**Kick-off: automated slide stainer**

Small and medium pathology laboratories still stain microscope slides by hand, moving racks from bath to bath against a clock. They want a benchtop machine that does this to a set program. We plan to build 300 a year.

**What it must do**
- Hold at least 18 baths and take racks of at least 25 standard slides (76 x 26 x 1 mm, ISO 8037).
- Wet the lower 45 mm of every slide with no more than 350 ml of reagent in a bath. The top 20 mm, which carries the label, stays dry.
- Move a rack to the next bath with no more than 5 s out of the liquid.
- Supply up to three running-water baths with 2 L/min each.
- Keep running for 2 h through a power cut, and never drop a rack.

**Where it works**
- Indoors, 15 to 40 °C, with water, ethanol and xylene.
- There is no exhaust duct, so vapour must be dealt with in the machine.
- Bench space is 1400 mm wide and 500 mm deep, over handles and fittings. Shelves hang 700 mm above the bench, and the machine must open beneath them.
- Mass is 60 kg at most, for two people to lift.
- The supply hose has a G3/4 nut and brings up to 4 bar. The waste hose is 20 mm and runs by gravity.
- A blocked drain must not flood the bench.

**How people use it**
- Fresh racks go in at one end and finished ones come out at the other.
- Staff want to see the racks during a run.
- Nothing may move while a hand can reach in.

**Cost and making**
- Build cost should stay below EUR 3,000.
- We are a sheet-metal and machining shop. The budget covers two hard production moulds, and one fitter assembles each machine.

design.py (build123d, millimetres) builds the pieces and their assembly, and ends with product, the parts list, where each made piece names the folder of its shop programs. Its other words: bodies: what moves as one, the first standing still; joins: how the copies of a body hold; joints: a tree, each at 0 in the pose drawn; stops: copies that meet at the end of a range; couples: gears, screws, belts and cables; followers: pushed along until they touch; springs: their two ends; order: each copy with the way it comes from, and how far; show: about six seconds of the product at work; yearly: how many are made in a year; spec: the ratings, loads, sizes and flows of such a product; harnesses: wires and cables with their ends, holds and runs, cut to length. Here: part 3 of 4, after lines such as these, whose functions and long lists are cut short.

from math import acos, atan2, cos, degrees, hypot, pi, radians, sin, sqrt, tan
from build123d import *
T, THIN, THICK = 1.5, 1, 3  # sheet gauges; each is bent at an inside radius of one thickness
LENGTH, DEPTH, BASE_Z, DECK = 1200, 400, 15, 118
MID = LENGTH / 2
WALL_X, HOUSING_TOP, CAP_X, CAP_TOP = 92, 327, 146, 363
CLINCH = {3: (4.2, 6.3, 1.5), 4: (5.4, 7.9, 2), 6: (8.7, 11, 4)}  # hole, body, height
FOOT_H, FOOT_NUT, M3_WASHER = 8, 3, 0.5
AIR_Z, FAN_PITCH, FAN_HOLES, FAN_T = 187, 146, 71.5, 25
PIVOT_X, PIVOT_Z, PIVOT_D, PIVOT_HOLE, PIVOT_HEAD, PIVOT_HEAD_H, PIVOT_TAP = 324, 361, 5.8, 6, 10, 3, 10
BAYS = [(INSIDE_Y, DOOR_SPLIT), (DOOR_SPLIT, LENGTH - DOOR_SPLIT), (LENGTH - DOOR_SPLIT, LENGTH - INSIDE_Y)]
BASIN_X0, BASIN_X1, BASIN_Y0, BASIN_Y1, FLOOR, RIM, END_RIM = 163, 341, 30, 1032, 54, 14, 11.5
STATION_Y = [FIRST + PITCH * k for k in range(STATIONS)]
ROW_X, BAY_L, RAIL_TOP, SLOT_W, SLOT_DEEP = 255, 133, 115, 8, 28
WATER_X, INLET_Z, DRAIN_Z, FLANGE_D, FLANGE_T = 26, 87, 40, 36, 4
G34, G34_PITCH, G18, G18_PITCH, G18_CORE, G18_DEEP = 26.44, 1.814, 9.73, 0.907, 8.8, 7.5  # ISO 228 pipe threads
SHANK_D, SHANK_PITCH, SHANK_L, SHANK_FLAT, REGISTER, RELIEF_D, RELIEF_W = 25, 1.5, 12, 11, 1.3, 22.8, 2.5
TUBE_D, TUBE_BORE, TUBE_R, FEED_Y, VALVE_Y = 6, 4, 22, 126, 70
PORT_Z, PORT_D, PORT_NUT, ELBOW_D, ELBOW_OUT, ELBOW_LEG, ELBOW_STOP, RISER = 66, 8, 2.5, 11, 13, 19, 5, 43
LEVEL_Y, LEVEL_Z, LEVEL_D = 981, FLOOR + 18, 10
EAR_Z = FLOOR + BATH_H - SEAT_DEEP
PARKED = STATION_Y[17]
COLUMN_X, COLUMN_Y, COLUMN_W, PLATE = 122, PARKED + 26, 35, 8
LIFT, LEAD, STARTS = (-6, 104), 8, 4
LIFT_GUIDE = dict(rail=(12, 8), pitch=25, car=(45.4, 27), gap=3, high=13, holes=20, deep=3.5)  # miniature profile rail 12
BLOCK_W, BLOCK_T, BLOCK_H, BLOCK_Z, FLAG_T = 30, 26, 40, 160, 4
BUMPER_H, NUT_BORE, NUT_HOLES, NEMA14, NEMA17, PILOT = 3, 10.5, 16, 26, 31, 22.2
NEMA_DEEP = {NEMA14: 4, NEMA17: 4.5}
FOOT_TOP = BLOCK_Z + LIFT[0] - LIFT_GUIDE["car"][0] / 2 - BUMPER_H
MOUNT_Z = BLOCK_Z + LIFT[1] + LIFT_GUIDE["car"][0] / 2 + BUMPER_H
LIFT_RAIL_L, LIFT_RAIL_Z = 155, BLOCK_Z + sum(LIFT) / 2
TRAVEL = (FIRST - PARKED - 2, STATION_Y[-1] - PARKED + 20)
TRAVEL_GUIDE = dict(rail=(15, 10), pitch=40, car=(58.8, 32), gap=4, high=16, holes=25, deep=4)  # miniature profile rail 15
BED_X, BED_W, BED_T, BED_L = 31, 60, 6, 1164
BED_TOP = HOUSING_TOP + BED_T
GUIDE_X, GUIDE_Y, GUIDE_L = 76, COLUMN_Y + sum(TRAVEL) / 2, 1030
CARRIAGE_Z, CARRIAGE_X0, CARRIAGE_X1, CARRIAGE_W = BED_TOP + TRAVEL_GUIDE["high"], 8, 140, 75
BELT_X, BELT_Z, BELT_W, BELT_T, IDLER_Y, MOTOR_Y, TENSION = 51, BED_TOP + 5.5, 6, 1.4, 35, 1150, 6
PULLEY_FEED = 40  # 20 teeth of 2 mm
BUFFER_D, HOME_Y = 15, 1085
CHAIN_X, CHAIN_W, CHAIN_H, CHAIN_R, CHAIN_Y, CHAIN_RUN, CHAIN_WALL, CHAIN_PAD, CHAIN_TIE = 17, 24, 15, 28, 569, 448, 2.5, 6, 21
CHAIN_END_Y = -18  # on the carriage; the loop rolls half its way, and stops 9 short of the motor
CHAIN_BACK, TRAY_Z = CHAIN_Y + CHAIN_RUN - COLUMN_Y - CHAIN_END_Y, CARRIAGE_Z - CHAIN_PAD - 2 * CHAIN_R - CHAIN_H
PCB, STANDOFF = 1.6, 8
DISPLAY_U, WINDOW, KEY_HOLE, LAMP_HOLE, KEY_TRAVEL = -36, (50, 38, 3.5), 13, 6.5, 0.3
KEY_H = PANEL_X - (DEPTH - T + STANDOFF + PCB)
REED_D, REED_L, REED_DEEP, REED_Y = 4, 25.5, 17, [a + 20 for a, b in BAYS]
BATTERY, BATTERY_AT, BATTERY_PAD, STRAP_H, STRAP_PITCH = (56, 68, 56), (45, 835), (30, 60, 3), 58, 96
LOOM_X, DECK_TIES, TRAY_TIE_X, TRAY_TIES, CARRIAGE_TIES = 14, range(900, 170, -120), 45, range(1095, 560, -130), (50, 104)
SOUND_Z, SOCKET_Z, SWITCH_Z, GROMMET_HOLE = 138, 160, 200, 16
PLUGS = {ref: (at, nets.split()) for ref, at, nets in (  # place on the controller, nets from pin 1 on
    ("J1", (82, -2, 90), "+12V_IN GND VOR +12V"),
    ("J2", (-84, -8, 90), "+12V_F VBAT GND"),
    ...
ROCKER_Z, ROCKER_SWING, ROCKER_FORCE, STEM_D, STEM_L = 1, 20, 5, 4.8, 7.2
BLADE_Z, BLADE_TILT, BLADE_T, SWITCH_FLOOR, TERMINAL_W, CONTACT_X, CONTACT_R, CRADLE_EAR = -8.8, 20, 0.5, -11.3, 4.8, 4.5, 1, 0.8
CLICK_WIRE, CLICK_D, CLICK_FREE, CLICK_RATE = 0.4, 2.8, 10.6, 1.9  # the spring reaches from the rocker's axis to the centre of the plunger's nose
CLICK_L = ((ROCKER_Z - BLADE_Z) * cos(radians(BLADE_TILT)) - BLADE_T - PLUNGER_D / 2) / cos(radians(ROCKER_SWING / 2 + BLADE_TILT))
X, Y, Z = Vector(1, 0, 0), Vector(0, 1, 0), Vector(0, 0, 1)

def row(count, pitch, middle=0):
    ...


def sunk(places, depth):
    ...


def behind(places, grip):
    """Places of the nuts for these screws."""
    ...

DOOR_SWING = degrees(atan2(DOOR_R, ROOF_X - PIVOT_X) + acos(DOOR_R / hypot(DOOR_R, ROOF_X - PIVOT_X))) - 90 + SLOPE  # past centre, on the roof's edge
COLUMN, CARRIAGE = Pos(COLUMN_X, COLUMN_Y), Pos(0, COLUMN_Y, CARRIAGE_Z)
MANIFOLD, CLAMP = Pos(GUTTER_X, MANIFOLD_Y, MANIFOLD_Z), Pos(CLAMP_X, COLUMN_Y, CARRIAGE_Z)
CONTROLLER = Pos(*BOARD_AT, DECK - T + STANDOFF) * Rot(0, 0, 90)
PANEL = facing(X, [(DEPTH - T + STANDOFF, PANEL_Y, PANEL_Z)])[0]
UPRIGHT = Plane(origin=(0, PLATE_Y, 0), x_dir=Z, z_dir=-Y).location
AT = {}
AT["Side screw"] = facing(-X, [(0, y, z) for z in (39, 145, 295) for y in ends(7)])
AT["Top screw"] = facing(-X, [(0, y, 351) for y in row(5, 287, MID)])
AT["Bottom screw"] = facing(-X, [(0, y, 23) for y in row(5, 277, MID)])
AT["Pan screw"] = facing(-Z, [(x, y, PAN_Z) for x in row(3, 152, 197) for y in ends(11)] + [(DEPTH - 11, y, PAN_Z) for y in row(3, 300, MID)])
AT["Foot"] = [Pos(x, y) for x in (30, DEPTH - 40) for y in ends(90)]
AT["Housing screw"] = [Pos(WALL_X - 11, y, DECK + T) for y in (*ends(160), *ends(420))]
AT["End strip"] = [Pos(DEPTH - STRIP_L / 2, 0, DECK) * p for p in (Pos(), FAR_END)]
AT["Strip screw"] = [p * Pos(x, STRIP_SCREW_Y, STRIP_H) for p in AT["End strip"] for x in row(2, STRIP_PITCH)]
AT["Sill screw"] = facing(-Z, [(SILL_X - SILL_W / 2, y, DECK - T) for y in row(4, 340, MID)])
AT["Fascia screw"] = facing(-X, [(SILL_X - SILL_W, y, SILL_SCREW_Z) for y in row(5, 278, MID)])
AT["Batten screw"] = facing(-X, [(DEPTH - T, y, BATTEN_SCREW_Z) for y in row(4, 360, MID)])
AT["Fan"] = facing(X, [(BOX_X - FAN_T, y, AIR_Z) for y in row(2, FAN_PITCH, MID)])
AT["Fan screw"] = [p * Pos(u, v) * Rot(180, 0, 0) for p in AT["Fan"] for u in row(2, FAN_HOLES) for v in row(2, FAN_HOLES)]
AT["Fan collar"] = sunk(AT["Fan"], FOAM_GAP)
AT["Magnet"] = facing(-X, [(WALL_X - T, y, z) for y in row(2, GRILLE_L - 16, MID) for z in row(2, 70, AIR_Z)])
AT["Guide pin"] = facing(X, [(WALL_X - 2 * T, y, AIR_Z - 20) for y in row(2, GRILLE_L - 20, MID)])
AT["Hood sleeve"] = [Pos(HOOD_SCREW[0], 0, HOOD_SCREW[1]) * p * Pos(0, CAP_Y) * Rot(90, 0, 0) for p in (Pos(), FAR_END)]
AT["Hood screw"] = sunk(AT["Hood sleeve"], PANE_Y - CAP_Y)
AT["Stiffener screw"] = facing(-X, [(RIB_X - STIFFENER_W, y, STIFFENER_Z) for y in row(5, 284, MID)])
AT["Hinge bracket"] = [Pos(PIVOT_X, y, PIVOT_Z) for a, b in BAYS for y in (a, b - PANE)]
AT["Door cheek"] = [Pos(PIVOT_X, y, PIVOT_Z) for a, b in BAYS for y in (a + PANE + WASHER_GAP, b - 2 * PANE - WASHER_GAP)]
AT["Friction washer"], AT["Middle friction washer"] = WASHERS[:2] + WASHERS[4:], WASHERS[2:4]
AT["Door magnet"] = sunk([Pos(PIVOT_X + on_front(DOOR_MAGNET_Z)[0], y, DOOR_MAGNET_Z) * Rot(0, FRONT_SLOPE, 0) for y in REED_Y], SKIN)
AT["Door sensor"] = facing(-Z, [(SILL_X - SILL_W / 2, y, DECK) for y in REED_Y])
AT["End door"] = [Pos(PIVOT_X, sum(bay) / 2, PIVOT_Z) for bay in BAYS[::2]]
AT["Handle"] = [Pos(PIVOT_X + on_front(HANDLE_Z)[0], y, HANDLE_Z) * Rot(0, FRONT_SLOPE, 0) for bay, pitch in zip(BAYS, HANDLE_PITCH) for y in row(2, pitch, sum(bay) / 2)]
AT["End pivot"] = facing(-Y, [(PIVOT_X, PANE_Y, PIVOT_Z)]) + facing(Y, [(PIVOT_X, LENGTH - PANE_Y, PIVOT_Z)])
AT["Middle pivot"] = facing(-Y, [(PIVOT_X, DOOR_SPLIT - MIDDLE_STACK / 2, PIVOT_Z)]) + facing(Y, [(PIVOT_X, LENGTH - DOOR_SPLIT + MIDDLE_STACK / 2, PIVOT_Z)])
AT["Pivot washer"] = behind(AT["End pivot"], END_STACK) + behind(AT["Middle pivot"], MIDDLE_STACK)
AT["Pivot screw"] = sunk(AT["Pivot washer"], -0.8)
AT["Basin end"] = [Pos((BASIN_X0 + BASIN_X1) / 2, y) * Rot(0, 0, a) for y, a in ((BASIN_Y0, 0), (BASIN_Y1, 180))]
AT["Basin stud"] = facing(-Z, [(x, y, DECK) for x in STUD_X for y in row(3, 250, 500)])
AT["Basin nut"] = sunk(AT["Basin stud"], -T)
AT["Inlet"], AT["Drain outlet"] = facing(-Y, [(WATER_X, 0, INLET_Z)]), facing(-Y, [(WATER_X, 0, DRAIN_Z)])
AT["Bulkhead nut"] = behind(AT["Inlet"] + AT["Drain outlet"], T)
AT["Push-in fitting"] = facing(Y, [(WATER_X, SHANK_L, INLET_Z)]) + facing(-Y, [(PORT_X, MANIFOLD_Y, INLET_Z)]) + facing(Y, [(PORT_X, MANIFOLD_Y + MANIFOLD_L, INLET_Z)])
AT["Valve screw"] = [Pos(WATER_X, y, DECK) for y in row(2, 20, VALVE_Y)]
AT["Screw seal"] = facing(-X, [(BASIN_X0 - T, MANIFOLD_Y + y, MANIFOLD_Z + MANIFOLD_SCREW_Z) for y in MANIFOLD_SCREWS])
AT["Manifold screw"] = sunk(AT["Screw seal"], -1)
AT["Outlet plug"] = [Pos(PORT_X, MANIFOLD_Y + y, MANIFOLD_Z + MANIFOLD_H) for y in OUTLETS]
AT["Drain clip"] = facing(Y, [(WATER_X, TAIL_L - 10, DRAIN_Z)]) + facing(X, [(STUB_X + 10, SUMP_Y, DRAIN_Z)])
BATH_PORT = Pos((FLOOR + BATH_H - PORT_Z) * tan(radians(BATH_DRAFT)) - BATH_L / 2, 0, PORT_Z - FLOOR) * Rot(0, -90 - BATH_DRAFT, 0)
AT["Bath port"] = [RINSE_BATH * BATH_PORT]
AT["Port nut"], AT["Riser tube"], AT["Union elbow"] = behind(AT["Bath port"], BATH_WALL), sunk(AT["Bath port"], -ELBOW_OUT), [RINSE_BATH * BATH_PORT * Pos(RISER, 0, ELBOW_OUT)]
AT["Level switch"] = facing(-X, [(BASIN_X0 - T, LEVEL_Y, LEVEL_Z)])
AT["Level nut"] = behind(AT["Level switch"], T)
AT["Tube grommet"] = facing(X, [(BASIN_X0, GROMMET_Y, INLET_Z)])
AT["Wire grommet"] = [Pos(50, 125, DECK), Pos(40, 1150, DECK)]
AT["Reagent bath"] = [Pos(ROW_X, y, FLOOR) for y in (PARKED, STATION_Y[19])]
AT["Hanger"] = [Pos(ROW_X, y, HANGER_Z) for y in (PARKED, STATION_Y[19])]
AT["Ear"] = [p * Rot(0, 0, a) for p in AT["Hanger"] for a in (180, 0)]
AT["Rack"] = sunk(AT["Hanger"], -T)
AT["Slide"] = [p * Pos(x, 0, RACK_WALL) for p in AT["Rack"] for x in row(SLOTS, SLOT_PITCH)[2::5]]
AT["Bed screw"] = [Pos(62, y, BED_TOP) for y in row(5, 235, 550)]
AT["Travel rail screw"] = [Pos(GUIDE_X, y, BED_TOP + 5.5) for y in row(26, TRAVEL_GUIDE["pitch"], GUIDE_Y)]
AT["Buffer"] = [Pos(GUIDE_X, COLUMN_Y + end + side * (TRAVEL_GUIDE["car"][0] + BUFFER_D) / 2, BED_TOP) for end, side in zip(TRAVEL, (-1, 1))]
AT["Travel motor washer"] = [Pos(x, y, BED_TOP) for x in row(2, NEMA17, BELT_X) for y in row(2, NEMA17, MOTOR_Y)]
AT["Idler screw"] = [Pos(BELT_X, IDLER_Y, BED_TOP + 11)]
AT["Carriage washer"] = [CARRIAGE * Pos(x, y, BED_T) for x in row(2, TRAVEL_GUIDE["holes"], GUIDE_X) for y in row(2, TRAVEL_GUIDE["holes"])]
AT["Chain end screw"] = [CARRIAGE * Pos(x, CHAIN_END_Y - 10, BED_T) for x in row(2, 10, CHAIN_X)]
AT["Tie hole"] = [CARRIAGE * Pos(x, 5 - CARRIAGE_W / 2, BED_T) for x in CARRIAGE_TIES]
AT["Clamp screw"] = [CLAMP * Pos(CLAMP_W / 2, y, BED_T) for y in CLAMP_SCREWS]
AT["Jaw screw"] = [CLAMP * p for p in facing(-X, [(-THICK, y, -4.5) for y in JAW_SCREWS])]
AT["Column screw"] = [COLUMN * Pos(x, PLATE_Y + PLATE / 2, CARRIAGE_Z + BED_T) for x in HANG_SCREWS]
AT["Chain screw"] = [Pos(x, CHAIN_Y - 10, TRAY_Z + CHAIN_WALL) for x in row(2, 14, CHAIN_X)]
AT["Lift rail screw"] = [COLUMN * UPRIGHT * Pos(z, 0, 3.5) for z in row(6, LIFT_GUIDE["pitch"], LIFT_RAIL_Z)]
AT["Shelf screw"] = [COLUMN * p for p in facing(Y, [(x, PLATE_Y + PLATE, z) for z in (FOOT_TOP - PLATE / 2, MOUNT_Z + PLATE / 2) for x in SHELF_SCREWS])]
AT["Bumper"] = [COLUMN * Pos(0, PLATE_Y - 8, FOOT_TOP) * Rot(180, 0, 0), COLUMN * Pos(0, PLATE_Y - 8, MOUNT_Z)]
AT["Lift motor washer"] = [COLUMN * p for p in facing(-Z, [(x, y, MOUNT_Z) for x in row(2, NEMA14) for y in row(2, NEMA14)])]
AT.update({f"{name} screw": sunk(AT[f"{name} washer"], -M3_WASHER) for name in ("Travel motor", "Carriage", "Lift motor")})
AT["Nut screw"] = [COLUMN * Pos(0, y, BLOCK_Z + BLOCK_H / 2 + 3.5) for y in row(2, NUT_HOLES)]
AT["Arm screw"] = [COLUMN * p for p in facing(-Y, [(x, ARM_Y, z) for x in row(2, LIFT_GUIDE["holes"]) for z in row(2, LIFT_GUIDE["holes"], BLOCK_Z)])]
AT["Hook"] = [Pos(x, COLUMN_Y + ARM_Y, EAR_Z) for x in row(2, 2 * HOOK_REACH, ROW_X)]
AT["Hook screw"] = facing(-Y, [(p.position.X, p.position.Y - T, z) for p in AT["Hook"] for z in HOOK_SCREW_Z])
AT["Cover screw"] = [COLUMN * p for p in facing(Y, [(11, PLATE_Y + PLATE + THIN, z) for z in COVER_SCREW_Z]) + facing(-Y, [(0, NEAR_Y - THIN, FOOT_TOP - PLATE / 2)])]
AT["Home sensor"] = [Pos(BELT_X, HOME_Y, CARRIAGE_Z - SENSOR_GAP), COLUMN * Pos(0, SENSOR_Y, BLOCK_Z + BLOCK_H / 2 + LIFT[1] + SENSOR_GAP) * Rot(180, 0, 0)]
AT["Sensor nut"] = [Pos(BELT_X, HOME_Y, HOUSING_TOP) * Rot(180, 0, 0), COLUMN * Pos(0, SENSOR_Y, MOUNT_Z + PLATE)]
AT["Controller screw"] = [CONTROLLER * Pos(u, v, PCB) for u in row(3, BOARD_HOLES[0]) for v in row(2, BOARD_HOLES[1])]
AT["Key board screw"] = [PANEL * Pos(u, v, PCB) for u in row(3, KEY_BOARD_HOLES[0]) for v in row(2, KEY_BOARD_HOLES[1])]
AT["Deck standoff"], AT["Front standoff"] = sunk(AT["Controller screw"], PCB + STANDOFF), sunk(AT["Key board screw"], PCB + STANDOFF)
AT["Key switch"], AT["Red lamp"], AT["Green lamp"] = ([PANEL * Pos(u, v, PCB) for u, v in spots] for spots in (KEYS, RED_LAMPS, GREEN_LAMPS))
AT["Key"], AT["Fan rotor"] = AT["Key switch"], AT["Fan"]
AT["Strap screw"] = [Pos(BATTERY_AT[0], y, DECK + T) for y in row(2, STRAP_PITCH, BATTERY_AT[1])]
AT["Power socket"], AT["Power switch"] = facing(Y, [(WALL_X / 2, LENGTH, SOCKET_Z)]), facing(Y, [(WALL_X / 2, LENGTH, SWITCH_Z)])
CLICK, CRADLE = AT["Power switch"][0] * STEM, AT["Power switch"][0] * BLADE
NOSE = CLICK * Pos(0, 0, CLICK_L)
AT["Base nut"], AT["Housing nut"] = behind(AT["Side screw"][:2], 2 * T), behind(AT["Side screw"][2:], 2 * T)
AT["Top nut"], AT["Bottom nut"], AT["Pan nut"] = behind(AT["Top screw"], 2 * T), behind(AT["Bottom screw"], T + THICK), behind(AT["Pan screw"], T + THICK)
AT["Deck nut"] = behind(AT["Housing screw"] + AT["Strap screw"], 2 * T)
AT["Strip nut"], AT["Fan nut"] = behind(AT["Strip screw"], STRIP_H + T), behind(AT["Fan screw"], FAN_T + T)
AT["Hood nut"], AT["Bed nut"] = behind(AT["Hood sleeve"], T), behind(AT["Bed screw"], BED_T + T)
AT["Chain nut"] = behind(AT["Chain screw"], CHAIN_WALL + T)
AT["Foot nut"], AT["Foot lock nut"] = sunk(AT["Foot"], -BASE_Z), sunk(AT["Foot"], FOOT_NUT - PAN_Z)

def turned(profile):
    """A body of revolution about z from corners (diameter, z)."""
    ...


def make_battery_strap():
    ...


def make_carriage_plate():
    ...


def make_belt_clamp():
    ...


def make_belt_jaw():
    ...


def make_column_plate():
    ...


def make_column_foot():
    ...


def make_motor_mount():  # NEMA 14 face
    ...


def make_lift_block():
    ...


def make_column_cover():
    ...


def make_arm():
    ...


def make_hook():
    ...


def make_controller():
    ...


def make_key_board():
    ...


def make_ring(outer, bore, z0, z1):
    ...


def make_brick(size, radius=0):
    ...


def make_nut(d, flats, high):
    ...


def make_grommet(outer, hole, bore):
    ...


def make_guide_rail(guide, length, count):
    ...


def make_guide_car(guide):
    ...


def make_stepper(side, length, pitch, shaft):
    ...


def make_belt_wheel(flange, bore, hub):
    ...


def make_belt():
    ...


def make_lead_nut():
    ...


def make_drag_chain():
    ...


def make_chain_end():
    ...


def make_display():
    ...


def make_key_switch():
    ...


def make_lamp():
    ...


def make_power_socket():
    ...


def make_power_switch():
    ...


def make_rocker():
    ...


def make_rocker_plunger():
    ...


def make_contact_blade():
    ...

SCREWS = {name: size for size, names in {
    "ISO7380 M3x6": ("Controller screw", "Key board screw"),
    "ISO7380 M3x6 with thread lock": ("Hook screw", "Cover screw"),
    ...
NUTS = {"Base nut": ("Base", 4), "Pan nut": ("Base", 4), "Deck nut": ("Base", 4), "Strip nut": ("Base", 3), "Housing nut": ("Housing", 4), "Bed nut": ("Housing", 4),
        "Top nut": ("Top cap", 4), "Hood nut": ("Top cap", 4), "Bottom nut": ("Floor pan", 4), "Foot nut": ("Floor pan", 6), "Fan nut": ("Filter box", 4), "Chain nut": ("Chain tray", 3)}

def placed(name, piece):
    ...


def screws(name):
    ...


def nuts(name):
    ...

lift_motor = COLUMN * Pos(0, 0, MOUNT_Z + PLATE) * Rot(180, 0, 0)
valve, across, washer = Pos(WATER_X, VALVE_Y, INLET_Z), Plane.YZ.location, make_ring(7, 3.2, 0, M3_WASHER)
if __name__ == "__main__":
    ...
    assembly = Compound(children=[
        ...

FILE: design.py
        Pos(BELT_X, MOTOR_Y, BELT_Z) * make_belt_wheel(16, 5, 7),  # Pulley-1
        Pos(BELT_X + 7, MOTOR_Y, BELT_Z + 8) * across * make_ring(3, 0, -5, 0),  # Set screw-1
        Pos(BELT_X, IDLER_Y, BELT_Z) * make_belt_wheel(18, 8.1, 0),  # Idler-1
        Pos(BELT_X, IDLER_Y, BED_TOP) * make_ring(8, 5.1, 0, 11),  # Idler race-1
        Pos(BELT_X, (IDLER_Y + MOTOR_Y) / 2, BELT_Z) * make_belt(),  # Belt-1
        CARRIAGE * make_carriage_plate(),  # Carriage plate-1
        CLAMP * make_belt_clamp(),  # Belt clamp-1
        CLAMP * make_belt_jaw(),  # Belt jaw-1
        Pos(CHAIN_X, CHAIN_Y, TRAY_Z) * make_drag_chain(),  # Drag chain-1
        CARRIAGE * Pos(CHAIN_X, CHAIN_END_Y) * make_chain_end(),  # Chain end-1
        COLUMN * make_column_plate(),  # Column plate-1
        COLUMN * Pos(0, 0, FOOT_TOP - PLATE) * make_column_foot(),  # Column foot-1
        COLUMN * Pos(0, 0, MOUNT_Z) * make_motor_mount(),  # Motor mount-1
        COLUMN * make_column_cover(),  # Column cover-1
        COLUMN * UPRIGHT * Pos(LIFT_RAIL_Z, 0) * make_guide_rail(LIFT_GUIDE, LIFT_RAIL_L, len(AT["Lift rail screw"])),  # Lift rail-1
        COLUMN * UPRIGHT * Pos(BLOCK_Z, 0) * make_guide_car(LIFT_GUIDE),  # Lift car-1
        *placed("Bumper", make_ring(10, 0, -BUMPER_H, 0)),  # Bumper
        lift_motor * make_stepper(35, 34, NEMA14, 8),  # Lift motor-1
        lift_motor * make_ring(8, 0, -20, 150),  # Lead screw-1
        COLUMN * Pos(0, 0, BLOCK_Z + BLOCK_H / 2) * make_lead_nut(),  # Lead nut-1
        COLUMN * Pos(0, 0, BLOCK_Z) * make_lift_block(),  # Lift block-1
        COLUMN * make_arm(),  # Arm-1
        *placed("Hook", make_hook()),  # Hook
        *placed("Home sensor", make_ring(8, 0, -30, 0)),  # Home sensor
        *placed("Sensor nut", make_nut(8, 13, 4)),  # Sensor nut
        CONTROLLER * make_controller(),  # Controller-1
        PANEL * make_key_board(),  # Key board-1
        PANEL * Pos(DISPLAY_U, 0, PCB) * make_display(),  # Display-1
        *placed("Key switch", make_key_switch()),  # Key switch
        *placed("Key", turned([(8, KEY_H), (9, KEY_H - 0.5), (9, 7), (7, 7), (7, 1 + KEY_TRAVEL)])),  # Key
        *placed("Red lamp", make_lamp()),  # Red lamp
        *placed("Green lamp", make_lamp()),  # Green lamp
        Pos(*BATTERY_AT, DECK) * make_brick(BATTERY, 3),  # Battery-1
        Pos(*BATTERY_AT, DECK + BATTERY[2]) * make_brick(BATTERY_PAD),  # Battery pad-1
        Pos(*BATTERY_AT, DECK) * make_battery_strap(),  # Battery strap-1
        *placed("Power socket", make_power_socket()),  # Power socket
        behind(AT["Power socket"], T)[0] * make_nut(12, 14, 4.3),  # Socket nut-1
        *placed("Power switch", make_power_switch()),  # Power switch
        AT["Power switch"][0] * make_rocker(),  # Rocker-1
        CLICK * make_ring(CLICK_D, CLICK_D - 2 * CLICK_WIRE, 0, CLICK_L),  # Rocker spring-1
        NOSE * make_rocker_plunger(),  # Rocker plunger-1
        CRADLE * make_contact_blade(),  # Contact blade-1
        *placed("Wire grommet", make_grommet(21, GROMMET_HOLE, 12)),  # Wire grommet
        *placed("Deck standoff", make_ring(CLINCH[3][0], 3, 0, STANDOFF)),  # Deck standoff
        *placed("Front standoff", make_ring(CLINCH[3][0], 3, 0, STANDOFF)),  # Front standoff
        *placed("Travel motor washer", washer),  # Travel motor washer
        *placed("Carriage washer", washer),  # Carriage washer
        *placed("Lift motor washer", washer),  # Lift motor washer
        *screws("Controller screw"),  # Controller screw
        *screws("Key board screw"),  # Key board screw

        *screws("Cover screw"),  # Cover screw
        *screws("Hook screw"),  # Hook screw
        *screws("Chain screw"),  # Chain screw
        *screws("Chain end screw"),  # Chain end screw
        *screws("Carriage screw"),  # Carriage screw
        *screws("Jaw screw"),  # Jaw screw
        *screws("Nut screw"),  # Nut screw
        *screws("Strip screw"),  # Strip screw
        *screws("Clamp screw"),  # Clamp screw
        *screws("Lift motor screw"),  # Lift motor screw
        *screws("Travel rail screw"),  # Travel rail screw
        *screws("Lift rail screw"),  # Lift rail screw
        *screws("Travel motor screw"),  # Travel motor screw
        *screws("Shelf screw"),  # Shelf screw
        *screws("Arm screw"),  # Arm screw
        *screws("Side screw"),  # Side screw
        *screws("Top screw"),  # Top screw
        *screws("Bottom screw"),  # Bottom screw
        *screws("Pan screw"),  # Pan screw
        *screws("Housing screw"),  # Housing screw
        *screws("Valve screw"),  # Valve screw
        *screws("Strap screw"),  # Strap screw
        *screws("Pivot screw"),  # Pivot screw
        *screws("Sill screw"),  # Sill screw
        *screws("Batten screw"),  # Batten screw
        *screws("Bed screw"),  # Bed screw
        *screws("Manifold screw"),  # Manifold screw
        *screws("Stiffener screw"),  # Stiffener screw
        *screws("Column screw"),  # Column screw
        *screws("Fan screw"),  # Fan screw
        *screws("Idler screw"),  # Idler screw
        *screws("Fascia screw"),  # Fascia screw
        *screws("Hood screw"),  # Hood screw
        *nuts("Base nut"),  # Base nut
        *nuts("Pan nut"),  # Pan nut
        *nuts("Deck nut"),  # Deck nut
        *nuts("Strip nut"),  # Strip nut
        *nuts("Housing nut"),  # Housing nut
        *nuts("Bed nut"),  # Bed nut
        *nuts("Top nut"),  # Top nut
        *nuts("Hood nut"),  # Hood nut
        *nuts("Bottom nut"),  # Bottom nut
        *nuts("Foot nut"),  # Foot nut
        *nuts("Fan nut"),  # Fan nut
        *nuts("Chain nut"),  # Chain nut
    ])


def every(*names):
    """All copies of these pieces; a copy's or group's own name stands for itself."""
    return [copy for name in names for copy in ([name] if name[-1].isdigit() or name[0] == "@" else [f"{name}-{k + 1}" for k in range(len(AT.get(name, [0])))])]


def made(material, finish, *names, **more):
    return {name: {"folder": name.lower().replace(" ", "_"), "material": material, "finish": finish, **more} for name in names}


def unit(name, material, finish, grams, *threads, **more):
    return {"bought": name, "material": material, "finish": finish, "grams": grams, "threads": list(threads), **more}


def thread(male, d, pitch, z0, z1, x=0, y=0):
    return {"male": male, "d": d, "pitch": pitch, "from": [x, y, z0], "to": [x, y, z1]}


def four_m3(pitch, z, deep):
    return [thread(False, 3, 0.5, z, z - deep, x, y) for x in row(2, pitch) for y in row(2, pitch)]


def joined(how, host, *names):
    return [[copy, every(host)[0], how] for copy in every(*names)]


def put(way, *names, travel=40):
    """One step for each name, all from the same side."""
    return [{"put": every(name), "from": way, "travel": travel} for name in names]


def led(path, *names):
    """One step along several straight moves, from the place outward."""
    return [{"put": every(*names), "path": path}]


def past(copies, shift, steps):
    """Steps for which these copies are pushed aside."""
    return [{**step, "aside": dict.fromkeys(copies, shift)} for step in steps]


def laid(how, *names):
    return [{"put": every(name), "in_place": how} for name in names]


def pair(way, *names, travel=60):
    """The fixed and moving parts of a bought unit, in one step."""
    return [{"put": every(*names), "from": way, "travel": travel}]


def group(name, first, *steps):
    return [{"group": name, "steps": [{"put": every(first)}, *sum(steps, [])]}]


def joint(name, kind, on, at, axis, span=None, **more):
    return {"name": name, "type": kind, "on": on, "moves": name, "at": at, "axis": axis, **({"range": span} if span else {}), **more}


def stop(name, at, *between):
    return {"joint": name, "at": at, "between": between}


def wire_end(on, by, at, out, across, pitch=1.6):
    return {"on": on, "by": by, "at": at, "out": out, "row": across, "pitch": pitch}


def hold(at, along, **how):
    return {"at": at, "along": along, **how}


def harness(name, plug, far_ends, holds, runs, size, wires):
    """From a plug on the controller; wires are (far pin, colour, amps) in the order of its pins."""
    return {"name": name, "after": "Key board screw-1", "ends": {"plug": {"board": "Controller-1", "ref": plug}, **far_ends}, "holds": holds, "runs": runs,
            "wires": [[net, f"plug.{k}", to, f"{size} {colour}", amps] for k, (net, (to, colour, amps)) in enumerate(zip(PLUGS[plug][1], wires), 1)]}


def act(name, on, to, grip, at, by, curve):
    return {"act": name, "joint": on, "from": 0, "to": to, "grip": grip, "at": at, "hold": "Base-1", "by": by, "curve": curve, "source": "worked"}


WHITE, BLUE, STEEL = "#ebe7e0 paint", "#2f9fd8 clear", "stainless steel"
TRAVEL_MOTOR, LIFT_MOTOR = "hybrid stepper motor NEMA 17 with leads, 42 x 40, D shaft 5, 0.42 N m", "lead screw stepper motor NEMA 14, 35 x 34, Tr8 x 8, 150 long, 0.18 N m at 1 A, detent 0.01 N m"
TRAVEL_RAIL, LIFT_RAIL = "profile rail and carriage miniature 15, long, 1030 long, 6.37 kN", "profile rail and carriage miniature 12, long, 155 long, 3.72 kN"
VALVE = "solenoid water valve 2/2, normally closed, 9 V 4 W, 10 bar, push-in 6 mm, with strainer, check valve and 2 L/min flow regulator"  # 2 L/min for each rinse bath that is fitted
FAN, IDLER, KEY = "axial fan 80 x 80 x 25, 12 V 2 W, 64 m3/h", "idler pulley GT2, 20 teeth, with ball bearings and shims, bore 5", "tactile switch 12 x 12 with round cap, 2.5 N"
SWITCH = f"rectangular rocker switch 21 x 15, cut-out 19.2 x 13, 1-pole, 10 A, {ROCKER_FORCE} N, with compression spring, wire {CLICK_WIRE}, free length {CLICK_FREE}, {CLICK_RATE} N/mm"
SOCKET = "DC power jack 5.5 x 2.5 with M12 bush and solder lugs, 24 V 5 A"
CHAIN = "drag chain with end brackets, 10 x 15 inside, R 28, travel 980"
G18_STUD = thread(True, G18, G18_PITCH, 0, -6)  # the O-ring under each fitting's shoulder is left out
DOORS = {name: [skin, *every("Door cheek")[2 * k:2 * k + 2], *every("Handle")[2 * k:2 * k + 2], f"Door magnet-{k + 1}"]
         for k, (name, skin) in enumerate((("loading door", "End door-1"), ("middle door", "Middle door-1"), ("unloading door", "End door-2")))}
BRAKES = dict(zip(DOORS, (every("Friction washer")[:2], every("Middle friction washer"), every("Friction washer")[2:])))
TRAVELS = every("Travel car", "Carriage plate", "Carriage washer", "Carriage screw", "Lift motor washer", "Belt clamp", "Belt jaw", "Clamp screw", "Jaw screw", "Column screw", "Column plate", "Column foot", "Motor mount",
                "Shelf screw", "Column cover", "Cover screw", "Lift rail", "Lift rail screw", "Bumper", "Lift motor", "Lift motor screw", "Home sensor-2", "Sensor nut-2", "Chain end", "Chain end screw")
LIFTS = every("Lift car", "Lift block", "Lead nut", "Nut screw", "Arm", "Arm screw", "Hook", "Hook screw")
SLIDES, PAN_NUTS, BRACKETS, TRAVEL_SCREWS, LIFT_SCREWS = map(every, ("Slide", "Pan nut", "Hinge bracket", "Travel rail screw", "Lift rail screw"))
SCREW_TURN, PULLEY_TURN = 360 / LEAD, 360 / PULLEY_FEED  # degrees a millimetre
RAISED = {"lift screw": LIFT[1] * SCREW_TURN}
BY_HAND, DIP = 100, 40  # a rack or bath is lifted out, a rack is dipped this far
AXIS_WIRES = [("motor.1", "black", 0.8), ("motor.2", "green", 0.8), ("motor.3", "red", 0.8), ("motor.4", "yellow", 0.8), ("home.1", "brown", 0.01), ("home.2", "blue", 0.01), ("home.3", "white", 0.01)]
EDGE_Y, EDGE_Z = COLUMN_Y - CARRIAGE_W / 2 - 2, CARRIAGE_Z + BED_T / 2  # the lift's wires run along the carriage's edge

product = {
    "name": "Automated linear slide stainer",
    "yearly": 300,
    "pieces": {
        **made("steel DC01", WHITE, "Base", "Floor pan", "Housing", "Top cap", "Rear panel", "Filter box", "Chain tray", "Grille", "Battery strap"),
        **made("stainless steel 316", STEEL, "Basin", "Basin end", "Front rail", "Rear comb", "Sump", "Drain stub", "Hanger", "Ear", "Hook", "Inlet", "Drain outlet"),
        **made("stainless steel 304", STEEL, "Arm", "Column cover", "Belt jaw"),
        **made("stainless steel 303", STEEL, "End pivot", "Middle pivot"),
        **made("aluminium 6061-T6", "aluminium", "Carriage plate", "Belt clamp", "Column plate", "Column foot", "Motor mount", "Lift block", "Stiffener"),
        **made("aluminium 6061-T6", "aluminium", "Rail bed", threads=[thread(False, 8, 1, HOUSING_TOP, BED_TOP, BELT_X, HOME_Y)]),
        **made("aluminium 6061-T6", WHITE, "End strip", "Sill"),
        **made("acrylic", BLUE, "Roof", "Left panel", "Right panel", "Roof rib", "Hinge bracket", "End door", "Middle door", "Door cheek", "Handle"),
        **made("ABS", "#ebe7e4 plastic", "Fascia", "Upper batten", "Lower batten"),
        **made("PET", "clear", "Overlay", flexible=True),  # self-adhesive round its windows and keys
        **made("acetal (POM)", "#8d9496 plastic", "Reagent bath", "Rinse bath"),
        **made("acetal (POM)", "black plastic", "Rack", "Manifold"),
        **made("rubber EPDM", "black rubber", "Friction washer", "Middle friction washer"),
        **made("foam", "dark grey foam", "Filter seal", "Fan collar"),  # soft polyester foam
        **made("FR4", "green", "Controller", "Key board"),
        **{name: {"bought": size, "finish": STEEL} for name, size in SCREWS.items()},
        **{name: {"bought": f"CLINCH M{d}"} for name, (_, d) in NUTS.items()},
        "Hood screw": unit(SCREWS["Hood screw"], STEEL, STEEL, 1.3, thread(True, 4, 0.7, -2.2, -14)),
        "Hood sleeve": unit("spacer sleeve for M4, 6 x 8", STEEL, STEEL, 0.8),
        "Deck standoff": {"bought": "STANDOFF M3x8"},
        "Front standoff": {"bought": "STANDOFF M3x8"},
        "Foot lock nut": {"bought": "ISO4035 M6"},
        "Sensor nut": {"bought": "ISO4035 M8x1"},
        "Pivot washer": {"bought": "ISO7089 M4", "finish": STEEL},
        **{name: {"bought": "ISO7089 M3", "finish": STEEL} for name in ("Travel motor washer", "Carriage washer", "Lift motor washer")},
        "Set screw": {"bought": "ISO4026 M3x5 with thread lock"},
        "Magnet": {"bought": "MAGNET 6x3"},
        "Door magnet": {"bought": "MAGNET 8x5"},
        "Guide pin": unit("self-clinching pilot pin 5 x 10, tapered, with knurled neck", STEEL, STEEL, 1),
        "Basin stud": unit("weld stud M4 x 8, ISO 13918 PT, stainless A2", STEEL, STEEL, 1, thread(True, 4, 0.7, 1.2, 8)),
        "Basin nut": unit("serrated flange nut M4, class 8, zinc plated", "steel", "zinc steel", 1, thread(False, 4, 0.7, 0, 4.5)),
        "Bumper": {"bought": "FOOT 10x3"},
        "Foot": unit("levelling foot, fixed base M6 x 20, base 30, 50 kg", "steel", "black plastic", 14, thread(True, 6, 1, FOOT_H, FOOT_H + 20)),
        "Buffer": unit("rubber end buffer with stud 15 x 15, M4", "rubber", "black rubber", 4, thread(True, 4, 0.7, 0, -5.5)),
        "Carbon filter": unit("activated carbon filter cassette 259 x 99 x 48", "activated carbon in fleece", "dark grey plastic", 580),
        "Fan": unit(FAN, "PBT", "black plastic", 44),
        "Fan rotor": unit(FAN, "PBT", "black plastic", 30),
        "Bulkhead nut": unit("lock nut M25 x 1.5, 30 across flats, with thread lock", STEEL, STEEL, 19, thread(False, SHANK_D, SHANK_PITCH, 0, 8)),
        "Push-in fitting": unit("push-in water fitting G1/8 with FKM O-rings, 6 mm tube, 10 bar", STEEL, STEEL, 13, G18_STUD),
        "Outlet plug": unit("screw plug G1/8 with FKM O-ring, hexagon socket 5", STEEL, STEEL, 8, G18_STUD),
        "Union elbow": unit("push-in union elbow with FKM O-rings, 6 mm tube, 10 bar", "acetal (POM)", "grey plastic", 4),  # its collet lies at the gutter's top, in reach of a finger
        "Screw seal": unit("bonded seal M4, 4.1 x 7.2 x 1, with FKM lip", STEEL, STEEL, 0.2),
        "Bath port": unit("push-in elbow M8 x 1 with FKM O-rings, 6 mm tube, 10 bar", "stainless steel 316", STEEL, 20, thread(True, PORT_D, 1, 0, -5)),
        "Port nut": unit("panel nut M8 x 1", "stainless steel 316", STEEL, 1, thread(False, PORT_D, 1, 0, PORT_NUT)),
        "Level switch": unit("optical liquid level sensor M10 x 1 with glass tip and FKM O-ring, 5 V, high when dry, with leads", "stainless steel 316", STEEL, 18, thread(True, LEVEL_D, 1, 0, -8)),
        "Level nut": unit("thin nut M10 x 1, A4", "stainless steel 316", STEEL, 5, thread(False, LEVEL_D, 1, 0, 5)),
        "Door sensor": unit("reed sensor 4 x 25.5, normally open, with leads", "PBT", "black plastic", 1),
        "Valve": unit(VALVE, "PA6-GF30", "black plastic", 130, *[thread(False, 4, 0.7, DECK - T - INLET_Z, DECK - INLET_Z - 12, 0, y) for y in row(2, 20)]),
        "Valve plunger": unit(VALVE, STEEL, STEEL, 4),
        **{name: unit("soft polyamide water tube 6 x 4, 13 bar", "PA12", "#cfe3ea plastic", grams, flexible=True) for name, grams in (("Inlet tube", 1), ("Feed tube", 4), ("Rinse tube", 10), ("Riser tube", 1))},
        "Drain hose": unit("drain hose 18 x 26", "rubber FKM", "black rubber", 105, flexible=True),  # stretched over its 20 mm tails; drawn at its free size
        "Drain clip": unit("ear hose clip 26", STEEL, STEEL, 4),
        "Tube grommet": unit("rubber grommet for a 9 mm hole, 9 x 5.5, 1.5 mm panel", "rubber FKM", "black rubber", 0.4),
        "Wire grommet": unit("open cable grommet, bore 12, for a 16 mm hole in 1.5 mm sheet", "rubber", "black rubber", 1),
        "Slide": unit("microscope slide 76 x 26 x 1", "glass", "clear", 5, prop=True),
        "Travel rail": unit(TRAVEL_RAIL, STEEL, "ground steel", 1100),
        "Travel car": unit(TRAVEL_RAIL, STEEL, "ground steel", 92, *four_m3(TRAVEL_GUIDE["holes"], TRAVEL_GUIDE["high"], TRAVEL_GUIDE["deep"])),
        "Lift rail": unit(LIFT_RAIL, STEEL, "ground steel", 100),
        "Lift car": unit(LIFT_RAIL, STEEL, "ground steel", 54, *four_m3(LIFT_GUIDE["holes"], LIFT_GUIDE["high"], LIFT_GUIDE["deep"])),
        "Travel motor": unit(TRAVEL_MOTOR, "steel", "black paint", 280, *four_m3(NEMA17, 0, NEMA_DEEP[NEMA17])),
        "Motor shaft": unit(TRAVEL_MOTOR, STEEL, "ground steel", 6),
        "Lift motor": unit(LIFT_MOTOR, "steel", "black paint", 170, *four_m3(NEMA14, 0, NEMA_DEEP[NEMA14])),
        "Lead screw": unit(LIFT_MOTOR, STEEL, STEEL, 51, thread(True, 8, LEAD / STARTS, 3, 150)),
        "Lead nut": unit("flanged lead screw nut Tr8 x 8", "brass", "brass", 14, thread(False, 8, LEAD / STARTS, -10, 5)),
        "Pulley": unit("toothed belt pulley GT2 with hub, 20 teeth, bore 5", "aluminium 6061", "aluminium", 6, {"male": False, "d": 3, "pitch": 0.5, "from": [2.5, 0, 8], "to": [8, 0, 8]}),  # one of its two set screws
        "Idler": unit(IDLER, "aluminium 6061", "aluminium", 4),
        "Idler race": unit(IDLER, STEEL, "ground steel", 2),
        "Belt": unit("timing belt GT2, 6 wide, endless, 2270 long", "rubber", "black rubber", 17, flexible=True),
        "Drag chain": unit(CHAIN, "PA6-GF30", "black plastic", 120),  # its links roll along; drawn as a fixed and a travelling length
        "Chain end": unit(CHAIN, "PA6-GF30", "black plastic", 4, *[thread(False, 3, 0.5, 0, -CHAIN_PAD - CHAIN_WALL, x, -10) for x in row(2, 10)]),
        "Home sensor": unit("inductive sensor M8 x 30, flush, 2 mm on all metals, NPN 6 to 30 V, with leads", STEEL, "nickel", 12, thread(True, 8, 1, 0, -30)),
        "Display": unit("colour TFT display module 2.4 inch, SPI, 5 V 0.4 W, on pin header", "glass", "black plastic", 25),
        "Key switch": unit(KEY, "PA6", "black plastic", 1),
        "Key": unit(KEY, "ABS", "#2f7fc0 plastic", 0.5),
        "Red lamp": unit("red LED lamp 5 mm on spacer", "epoxy", "red plastic", 0.4),
        "Green lamp": unit("green LED lamp 5 mm on spacer", "epoxy", "green plastic", 0.4),
        "Battery": unit("lithium-ion backup battery pack 11.1 V 7.8 Ah with 12 V charger, protection and thermistor", "lithium-ion cells", "blue plastic", 440),
        "Battery pad": unit("self-adhesive foam pad 30 x 60 x 3", "foam", "dark grey foam", 0.5),
        "Power socket": unit(SOCKET, "PA6-GF30", "black plastic", 3, thread(True, 12, 1, 0, -14)),
        "Socket nut": unit("panel nut M12 x 1", "brass", "nickel", 2, thread(False, 12, 1, 0, 4.3)),
        "Power switch": unit(SWITCH, "PA6", "black plastic", 3),
        "Rocker": unit(SWITCH, "PA6", "black plastic", 1),
        "Rocker spring": unit(SWITCH, "spring steel", STEEL, 0.1),
        "Rocker plunger": unit(SWITCH, "brass", "nickel", 0.2),
        "Contact blade": unit(SWITCH, "brass", "silver", 0.2),
    },
    "bodies": {
        "frame": ["Base-1"],
        **DOORS,
        "pulley": every("Motor shaft", "Pulley", "Set screw"),
        "idler": ["Idler-1"],
        "travel": TRAVELS,
        "lift screw": ["Lead screw-1"],
        "lift": LIFTS,
        "carried rack": ["Hanger-1", "Ear-1", "Ear-2", "Rack-1", *SLIDES[:6]],
        "finished rack": ["Hanger-2", "Ear-3", "Ear-4", "Rack-2", *SLIDES[6:-1]],
        "glass slide": SLIDES[-1:],
        "bath": ["Reagent bath-2"],
        "grille": ["Grille-1"],
        "filter": ["Carbon filter-1"],
        "valve": ["Valve plunger-1"],
        "rocker": ["Rocker-1", "Rocker spring-1"],
        "rocker plunger": ["Rocker plunger-1"],
        "contact blade": ["Contact blade-1"],
        **{copy.lower(): [copy] for copy in every("Fan rotor", "Key")},
    },
    "joins": [
        *[j for name, (host, _) in NUTS.items() for j in joined("press", host, name)],
        *joined("press", "Base", "Deck standoff", "Front standoff"), *joined("press", "Filter box", "Guide pin"),
        *joined("weld", "Housing", "Filter box", "Chain tray"),  # spot welds
        *joined("weld", "Basin", "Basin end", "Front rail", "Rear comb", "Sump"), *joined("weld", "Sump", "Drain stub"),  # TIG
        *joined("weld", "Basin", "Basin stud"), *joined("weld", "Hanger-1", "Ear-1", "Ear-2"), *joined("weld", "Hanger-2", "Ear-3", "Ear-4"),
        *joined("glue", "Base", "Basin", "Housing"),  # the basin's rim and the housing's foot lie in fluorosilicone sealant, which keeps spills from the electrics
        *joined("glue", "Battery", "Base", "Battery pad"),  # peelable tape
        *joined("glue", "Filter box", "Magnet", "Filter seal"), *joined("glue", "Rear panel", "Fan collar"),
        *joined("glue", "Fascia", "Upper batten", "Lower batten", "Overlay"), *joined("glue", "Sill", "Door sensor"),
        *joined("glue", "Roof", "Left panel", "Right panel", "Roof rib", "Hinge bracket"), *joined("glue", "Roof rib", "Hinge bracket"),  # all acrylic is annealed before it is cemented
        *[j for skin, *parts in DOORS.values() for j in joined("glue", skin, *parts)],
        ["Bumper-1", "Column foot-1", "glue"], ["Bumper-2", "Motor mount-1", "glue"],
        *joined("snap", "Base", "Wire grommet"), *joined("snap", "Basin", "Tube grommet"), *joined("snap", "Housing", "Power switch"),
        ["Rack-1", "Hanger-1", "snap"], ["Rack-2", "Hanger-2", "snap"],
        *joined("rests", "Rack-1", *SLIDES[:6]), *joined("rests", "Rack-2", *SLIDES[6:-1]), *joined("rests", "Basin", "Reagent bath-1", "Rinse bath"),  # all lift out, the rinse bath once its tube is unplugged; one of each has a joint
        *joined("press", "Inlet tube", "Push-in fitting-1", "Valve"), *joined("press", "Feed tube", "Push-in fitting-2", "Valve"),  # held by collets, sealed by O-rings
        *joined("press", "Rinse tube", "Push-in fitting-3", "Union elbow"), *joined("press", "Riser tube", "Bath port", "Union elbow"),
        *joined("clamp", "Drain hose", "Drain clip", "Drain outlet", "Drain stub"),
        *joined("solder", "Key board", "Display", "Key switch", "Red lamp", "Green lamp"),
    ],
    "joints": [
        *[joint(name, "hinge", "frame", [PIVOT_X, sum(bay) / 2, PIVOT_Z], -Y, [0, DOOR_SWING], holds_by=[BRAKES[name][0], DOORS[name][1]]) for name, bay in zip(DOORS, BAYS)],
        joint("pulley", "hinge", "frame", [BELT_X, MOTOR_Y, BELT_Z], -Z, [end * PULLEY_TURN for end in TRAVEL], after=RAISED),
        joint("idler", "hinge", "frame", [BELT_X, IDLER_Y, BELT_Z], -Z),
        joint("travel", "slide", "frame", [GUIDE_X, COLUMN_Y, CARRIAGE_Z], Y, TRAVEL, after=RAISED),  # lowered, it also steps 17 aside to take or leave a rack
        joint("lift screw", "hinge", "travel", [COLUMN_X, COLUMN_Y, MOUNT_Z], -Z, [end * SCREW_TURN for end in LIFT]),
        joint("lift", "slide", "travel", [COLUMN_X, COLUMN_Y + BLOCK_T / 2, BLOCK_Z], Z, LIFT),
        joint("carried rack", "slide", "lift", [ROW_X, PARKED, EAR_Z], Z, [0, -LIFT[0]], lifts_off=True),
        joint("finished rack", "slide", "bath", [ROW_X, STATION_Y[19], EAR_Z], Z, [0, BY_HAND], comes_out=True, holds_by="hand", after={"unloading door": DOOR_SWING}),
        joint("glass slide", "slide", "finished rack", AT["Slide"][-1].position, Z, [0, 80], comes_out=True, holds_by="hand", after={"unloading door": DOOR_SWING}),
        joint("bath", "slide", "frame", [ROW_X, STATION_Y[19], FLOOR], Z, [0, BY_HAND], comes_out=True, holds_by="hand", after={"unloading door": DOOR_SWING}),
        # grille and filter come straight out, and are then lifted over the sill
        joint("grille", "slide", "frame", [WALL_X, MID, AIR_Z], X, [0, 80], comes_out=True, after={"middle door": DOOR_SWING}, holds_by=["Magnet-1", "Grille-1"]),
        joint("filter", "slide", "frame", [WALL_X, MID, AIR_Z], X, [0, 60], comes_out=True, after={"middle door": DOOR_SWING, "grille": 80}),
        joint("valve", "slide", "frame", [WATER_X, VALVE_Y, INLET_Z], X, [0, 5]),
        joint("rocker", "hinge", "frame", CLICK.position, -Z, [0, ROCKER_SWING], holds_by=["Rocker plunger-1", "Contact blade-1"]),
        joint("rocker plunger", "slide", "rocker", NOSE.position, Plane(CLICK).z_dir, [-1, 0.5]),
        joint("contact blade", "hinge", "frame", CRADLE.position, Z, [0, 2 * BLADE_TILT]),
        *[joint(copy.lower(), "hinge", "frame", p.position, X) for copy, p in zip(every("Fan rotor"), AT["Fan"])],
        *[joint(copy.lower(), "slide", "frame", p.position, -X, [0, KEY_TRAVEL]) for copy, p in zip(every("Key"), AT["Key"])],
    ],
    "stops": [
        *[stop(name, at, parts[0], other) for name, parts in DOORS.items() for at, other in ((0, "Sill-1"), (DOOR_SWING, "Roof-1"))],
        *[stop("travel", at, "Travel car-1", other) for at, other in zip(TRAVEL, every("Buffer"))],
        *[stop("lift", at, "Lift car-1", other) for at, other in zip(LIFT, every("Bumper"))],
        stop("carried rack", 0, "Ear-1", "Hook-1"),
        *[stop("rocker", at, "Rocker-1", "Power switch-1") for at in (0, ROCKER_SWING)],
        *[stop("contact blade", at, "Contact blade-1", "Power switch-1") for at in (0, 2 * BLADE_TILT)],
    ],
    "couples": [
        {"follows": "idler", "drive": "pulley", "between": ["Idler-1", "Pulley-1"], "belt": "Belt-1"},
        {"follows": "travel", "drive": "pulley", "ratio": 1 / PULLEY_TURN, "between": ["Belt clamp-1", "Pulley-1"], "belt": "Belt-1"},  # the clamp grips the belt, which runs with it
        {"follows": "lift", "drive": "lift screw", "ratio": 1 / SCREW_TURN, "starts": STARTS, "between": ["Lead nut-1", "Lead screw-1"]},  # a hand can push the arm up; the motor's detent holds a full rack
    ],
    "followers": [
        {"joint": "carried rack", "between": ["Ear-1", "Reagent bath-1"], "toward": -1},
        {"joint": "rocker plunger", "between": ["Rocker plunger-1", "Contact blade-1"], "toward": 1},
        {"joint": "contact blade", "between": ["Contact blade-1", "Rocker plunger-1"], "toward": 1},  # it tips over once the plunger has passed the cradle
    ],
    "springs": [{"copy": "Rocker spring-1", "from": ["rocker", CLICK.position], "to": ["rocker plunger", NOSE.position]}],
    "harnesses": [
        harness("Supply", "J1",  # a 12 V adapter keeps the mains outside, so no metal needs an earth
                {"socket": wire_end("Power socket-1", "solder", [WALL_X / 2, LENGTH - 18.5, SOCKET_Z], -Y, X, 6), "switch": wire_end("Power switch-1", "spade 4.8", [WALL_X / 2, LENGTH - 20, SWITCH_Z], -Y, X, 7)},
                {"fork": hold([WALL_X / 2, 1132, 175], Y)}, [["plug", 50, "fork", 55, "socket"], ["fork", 48, "switch"]],
                "AWG20", [("socket.1", "red", 3.3), ("socket.2", "black", 3.3), ("switch.1", "orange", 2.3), ("switch.2", "orange", 2.3)]),
        harness("Battery", "J2", {"pack": wire_end("Battery-1", "lead", [65, BATTERY_AT[1] + BATTERY[1] / 2, 146], Y, Z)}, {}, [["plug", 85, "pack"]],
                "AWG22", [("pack.1", "yellow", 1), ("pack.2", "red", 2.3), ("pack.3", "black", 2.3)]),
        harness("Travel", "J3",
                {"motor": wire_end("Travel motor-1", "lead", [BELT_X - 21.15, MOTOR_Y, 292], -X, Y), "home": wire_end("Home sensor-1", "lead", sunk(AT["Home sensor"], 30)[0].position, -Z, X)},
                {"fork": hold([LOOM_X, 1135, 238], Z), "tray": hold([TRAY_TIE_X, TRAY_TIES[0], TRAY_Z + 1.6], -Y, tie="Chain tray-1")},
                [{"via": ["plug", 145, "fork"], "cover": "ties"}, ["fork", 68, "motor"], ["fork", 78, [38, 1120, TRAY_Z], "tray", 58, "home"]], "AWG26", AXIS_WIRES),
        harness("Lift", "J4",
                {"motor": wire_end("Lift motor-1", "lead", [COLUMN_X + 8, COLUMN_Y - 17.5, 326], -Y, X, 1.2), "home": wire_end("Home sensor-2", "lead", sunk(AT["Home sensor"], 30)[1].position, Z, X, 1.2)},
                {**{f"tray {k}": hold([TRAY_TIE_X, y, TRAY_Z - T - 2], -Y, tie="Chain tray-1") for k, y in enumerate(TRAY_TIES[1:], 1)},
                 "fixed": hold([CHAIN_X, CHAIN_Y - CHAIN_TIE, TRAY_Z + CHAIN_WALL + 2], Y, tie="Drag chain-1"),
                 "moving": hold([CHAIN_X, COLUMN_Y + CHAIN_END_Y - CHAIN_TIE, CARRIAGE_Z - CHAIN_PAD - CHAIN_WALL - 2], Y, tie="Chain end-1"),
                 **{f"edge {k}": hold([x, EDGE_Y, EDGE_Z], X, tie="Carriage plate-1") for k, x in enumerate(CARRIAGE_TIES, 1)}},
                [{"via": ["plug", 158, "tray 1", 133, "tray 2", 133, "tray 3", 133, "tray 4", 88, [32, CHAIN_Y - 45, TRAY_Z], "fixed"], "cover": "ties"},
                 {"via": ["fixed", round(CHAIN_RUN + CHAIN_BACK + 2 * CHAIN_TIE + pi * (CHAIN_R + 3)), "moving"], "chain": True},
                 ["moving", 60, [CHAIN_X, EDGE_Y - 10, CARRIAGE_Z - 10], [CHAIN_X + 10, EDGE_Y - 14, CARRIAGE_Z - 5], "edge 1", 56, "edge 2", 50, "motor"], ["edge 2", 50, "home"]], "AWG26 flex", AXIS_WIRES),
        harness("Air and water", "J5",
                {**{f"fan {k}": wire_end(f"Fan-{k}", "lead", (p * Pos(25, -40, 3)).position, -Z, Y) for k, p in enumerate(AT["Fan"], 1)},
                 "valve": wire_end("Valve-1", "lead", [WATER_X + 30, VALVE_Y + 13, INLET_Z], Y, X)},
                {f"deck {k}": hold([LOOM_X, y, DECK + 2.1], -Y, tie="Base-1") for k, y in enumerate(DECK_TIES, 1)},
                [["plug", 68, "deck 1", *[leg for k in range(2, 8) for leg in (122, f"deck {k}")], 128, AT["Wire grommet"][0].position, "valve"], ["deck 2", 98, "fan 2"], ["deck 3", 124, "fan 1"]],
                "AWG24", [(f"{load}.{k}", colour, amps) for load, amps in (("fan 1", 0.2), ("fan 2", 0.2), ("valve", 0.45)) for k, colour in ((1, "red"), (2, "black"))]),
        harness("Panel", "J6", {"keys": {"board": "Key board-1", "ref": "J1"}},
                {f"deck {k}": hold([x, y, DECK - T - 2.4], X, by="tape", on="Base-1") for k, (x, y) in enumerate(((100, 1145), (200, 1110), (320, 1070)), 1)},
                [{"via": ["plug", 155, AT["Wire grommet"][1].position, "deck 1", 112, "deck 2", 132, "deck 3", 110, "keys"], "cover": "ties"}],
                "AWG26", [(f"keys.{k}", colour, 0.1) for k, colour in enumerate("red black yellow green blue violet grey white orange".split(), 1)]),

        harness("Guards", "J8",
                {"level": wire_end("Level switch-1", "lead", sunk(AT["Level switch"], -14)[0].position, -X, Y),
                 **{f"door {k}": wire_end(f"Door sensor-{k}", "lead", p.position, -Z, X, 1.2) for k, p in enumerate(sunk(AT["Door sensor"], REED_DEEP - REED_L), 1)}},
                {f"deck {k}": hold([x, y, DECK - T - 2.4], way, by="tape", on="Base-1")
                 for k, (x, y, way) in enumerate(((55, 1115, -Y), (100, 1055, X), (200, 1050, X), (310, 1050, X), *[(372, y, -Y) for y in range(1020, 50, -120)]), 1)},
                [{"via": ["plug", 148, AT["Wire grommet"][1].position, "deck 1", 88, "deck 2", 102, "deck 3", 112, "deck 4", 80, "deck 5", *[leg for k in range(6, 14) for leg in (122, f"deck {k}")]], "cover": "ties"},
                 ["deck 2", 110, "level"], ["deck 5", 55, "door 3"], ["deck 11", 55, "door 2"], ["deck 13", 50, "door 1"]],
                "AWG26", [(f"level.{k}", colour, 0.01) for k, colour in enumerate(("red", "black", "green"), 1)] + [(f"door {n}.{k}", colour, 0.01) for n in (1, 2, 3) for k, colour in ((1, "red"), (2, "white"))]),
    ],
    "order": [
        {"put": ["Base-1"]},
        *put(X, "Base nut", travel=5), *led([8 * Z, 25 * Y], *PAN_NUTS[0:6:2]), *led([8 * Z, -25 * Y], *PAN_NUTS[1:6:2]), *led([8 * Z, -25 * X], *PAN_NUTS[6:]),
        *put(-Z, "Deck nut", "Strip nut", "Deck standoff", travel=10), *put(-X, "Front standoff"), *put(Z, "Wire grommet"),
        *group("sump", "Sump", put(-X, "Drain stub")),
        *group("basin", "Basin", put(-Z, "@sump"), put(Z, "Rear comb", "Front rail", travel=80), put(-Y, "Basin end-1"), put(Y, "Basin end-2"), put(-Z, "Basin stud")),
        *led([66 * Z, 24 * X, 60 * Z], "@basin"), *put(-Z, "Basin nut"), *put(-X, "Level switch"), *put(X, "Level nut", "Tube grommet", travel=12),
        *group("manifold", "Manifold", put(-Y, "Push-in fitting-2"), put(Z, "Outlet plug"), put(Y, "Push-in fitting-3")),
        *put(Z, "@manifold", travel=80), *put(-X, "Screw seal", "Manifold screw"),
        *put(-Y, "Inlet", "Drain outlet"), *put(Y, "Bulkhead nut", "Push-in fitting-1", "Inlet tube"),
        *pair(Y, "Valve", "Valve plunger", travel=20), *put(Z, "Valve screw"), *laid("threaded", "Feed tube", "Drain hose"), *laid("opened", "Drain clip"),  # clips come on their hose
        *put(Z, "Controller", "Controller screw", "Battery", "Battery pad", "Battery strap", "Strap screw", travel=50),
        *group("housing", "Housing", put(-X, "Filter box", "Guide pin", "Chain tray", travel=100), put(X, "Housing nut", "Fan nut", travel=10), put(-Z, "Bed nut", "Chain nut", travel=10),
               put(X, "Magnet", "Filter seal"), pair(-X, "Fan-1", "Fan rotor-1"), pair(-X, "Fan-2", "Fan rotor-2"), put(-X, "Fan screw"),
               put(Y, "Power socket"), put(-Y, "Socket nut"), pair(Y, "Power switch", "Rocker", "Rocker spring", "Rocker plunger", "Contact blade")),
        *put(Z, "@housing", travel=80), *put(Z, "Housing screw"),
        *group("travel axis", "Rail bed", pair(Z, "Travel rail", "Travel car"), pair(Z, *TRAVEL_SCREWS[:13]), past(["Travel car-1"], -MID * Y, pair(Z, *TRAVEL_SCREWS[13:])),
               put(Z, "Buffer"), pair(-Z, "Travel motor", "Motor shaft"), put(Z, "Travel motor washer", "Travel motor screw", "Pulley"), put(X, "Set screw"), pair(Z, "Idler race", "Idler"), put(Z, "Idler screw"), put(-Z, "Home sensor-1", "Sensor nut-1")),
        *put(Z, "@travel axis", travel=60), *put(Z, "Bed screw"), *laid("wound", "Belt"),  # looped over both wheels, then tensioned by the motor
        *group("lift block", "Lift block", put(Z, "Lead nut", "Nut screw")),
        *group("column", "Column plate", pair(-Y, "Lift rail", "Lift car"), pair(-Y, *LIFT_SCREWS[2:]), past(["Lift car-1"], LIFT[1] * Z, pair(-Y, *LIFT_SCREWS[:2])),
               put(-Y, "@lift block", "Arm", "Arm screw"),
               group("foot", "Column foot", put(Z, "Bumper-1")), group("mount", "Motor mount", put(-Z, "Bumper-2")), put(-Z, "@foot"), put(-Y, "@mount"), put(Y, "Shelf screw"),
               pair(Z, "Lift motor", "Lead screw", travel=210), put(-Z, "Lift motor washer", "Lift motor screw"), put(Z, "Home sensor-2", "Sensor nut-2"),
               put(Z, "Column cover", travel=240), put(Y, "Cover screw-1", "Cover screw-2"), put(-Y, "Cover screw-3")),
        *group("carriage", "Carriage plate", put(-Z, "Belt clamp", "@column"), put(Z, "Clamp screw", "Column screw")),
        *group("first rack", "Hanger-1", put(-X, "Ear-1"), put(X, "Ear-2"), put(Z, "Rack-1", travel=100), pair(Z, *SLIDES[:6])), *put(Z, "Reagent bath-1", "@first rack", travel=90),  # the user loads them, with the arm aside
        *put(Z, "@carriage", travel=240), *put(Z, "Carriage washer", "Carriage screw"), *put(-X, "Belt jaw", "Jaw screw", travel=9),
        *led([LIFT[0] * Z, -20 * X, 60 * Z], "Hook-1"), *led([LIFT[0] * Z, 20 * X, 60 * Z], "Hook-2"), *put(-Y, "Hook screw"),
        *pair(-X, "Drag chain", "Chain end"), *put(Z, "Chain screw", "Chain end screw"),
        *group("keys", "Key board", put(X, "Display", "Red lamp", "Green lamp"), *[pair(X, *parts) for parts in zip(every("Key switch"), every("Key"))]),
        *put(Z, "End strip", "Strip screw", "Sill"), *led([-15 * Z, -25 * X], "Sill screw"), *led([-25 * Z, -25 * X], "Door sensor"), *put(X, "@keys", "Key board screw"),
        *group("fascia", "Fascia", put(-X, "Upper batten", "Lower batten")),
        *put(X, "@fascia", "Overlay"), *put(-X, "Fascia screw", "Batten screw", travel=20),
        *group("floor", "Floor pan", put(X, "Bottom nut"), put(Z, "Foot nut"), put(-Z, "Foot lock nut", "Foot")),
        *put(-Z, "@floor", "Pan screw"),
        *group("cap", "Top cap", put(X, "Top nut"), put(Y, "Hood nut-1"), put(-Y, "Hood nut-2")),
        *group("back", "Rear panel", put(X, "Fan collar")),
        *put(Z, "@cap"), *put(-X, "@back", "Side screw", "Top screw", "Bottom screw"), *put(X, "Carbon filter", "Grille", travel=60),
        *group("port", "Bath port", put(Plane(BATH_PORT).x_dir, "Riser tube", "Union elbow")), *group("rinse bath", "Rinse bath", put(-X, "@port"), put(X, "Port nut")),
        *put(Z, "@rinse bath", "Reagent bath-2", travel=90), *laid("threaded", "Rinse tube"),
        *group("second rack", "Hanger-2", put(-X, "Ear-3"), put(X, "Ear-4"), put(Z, "Rack-2", travel=100), pair(Z, *SLIDES[6:])), *put(Z, "@second rack", travel=90),
        *[step for name, (skin, *parts) in DOORS.items() for step in group(name, skin, put(-Z, *parts[:2]), put(Plane(AT["Handle"][0]).z_dir, *parts[2:]))],
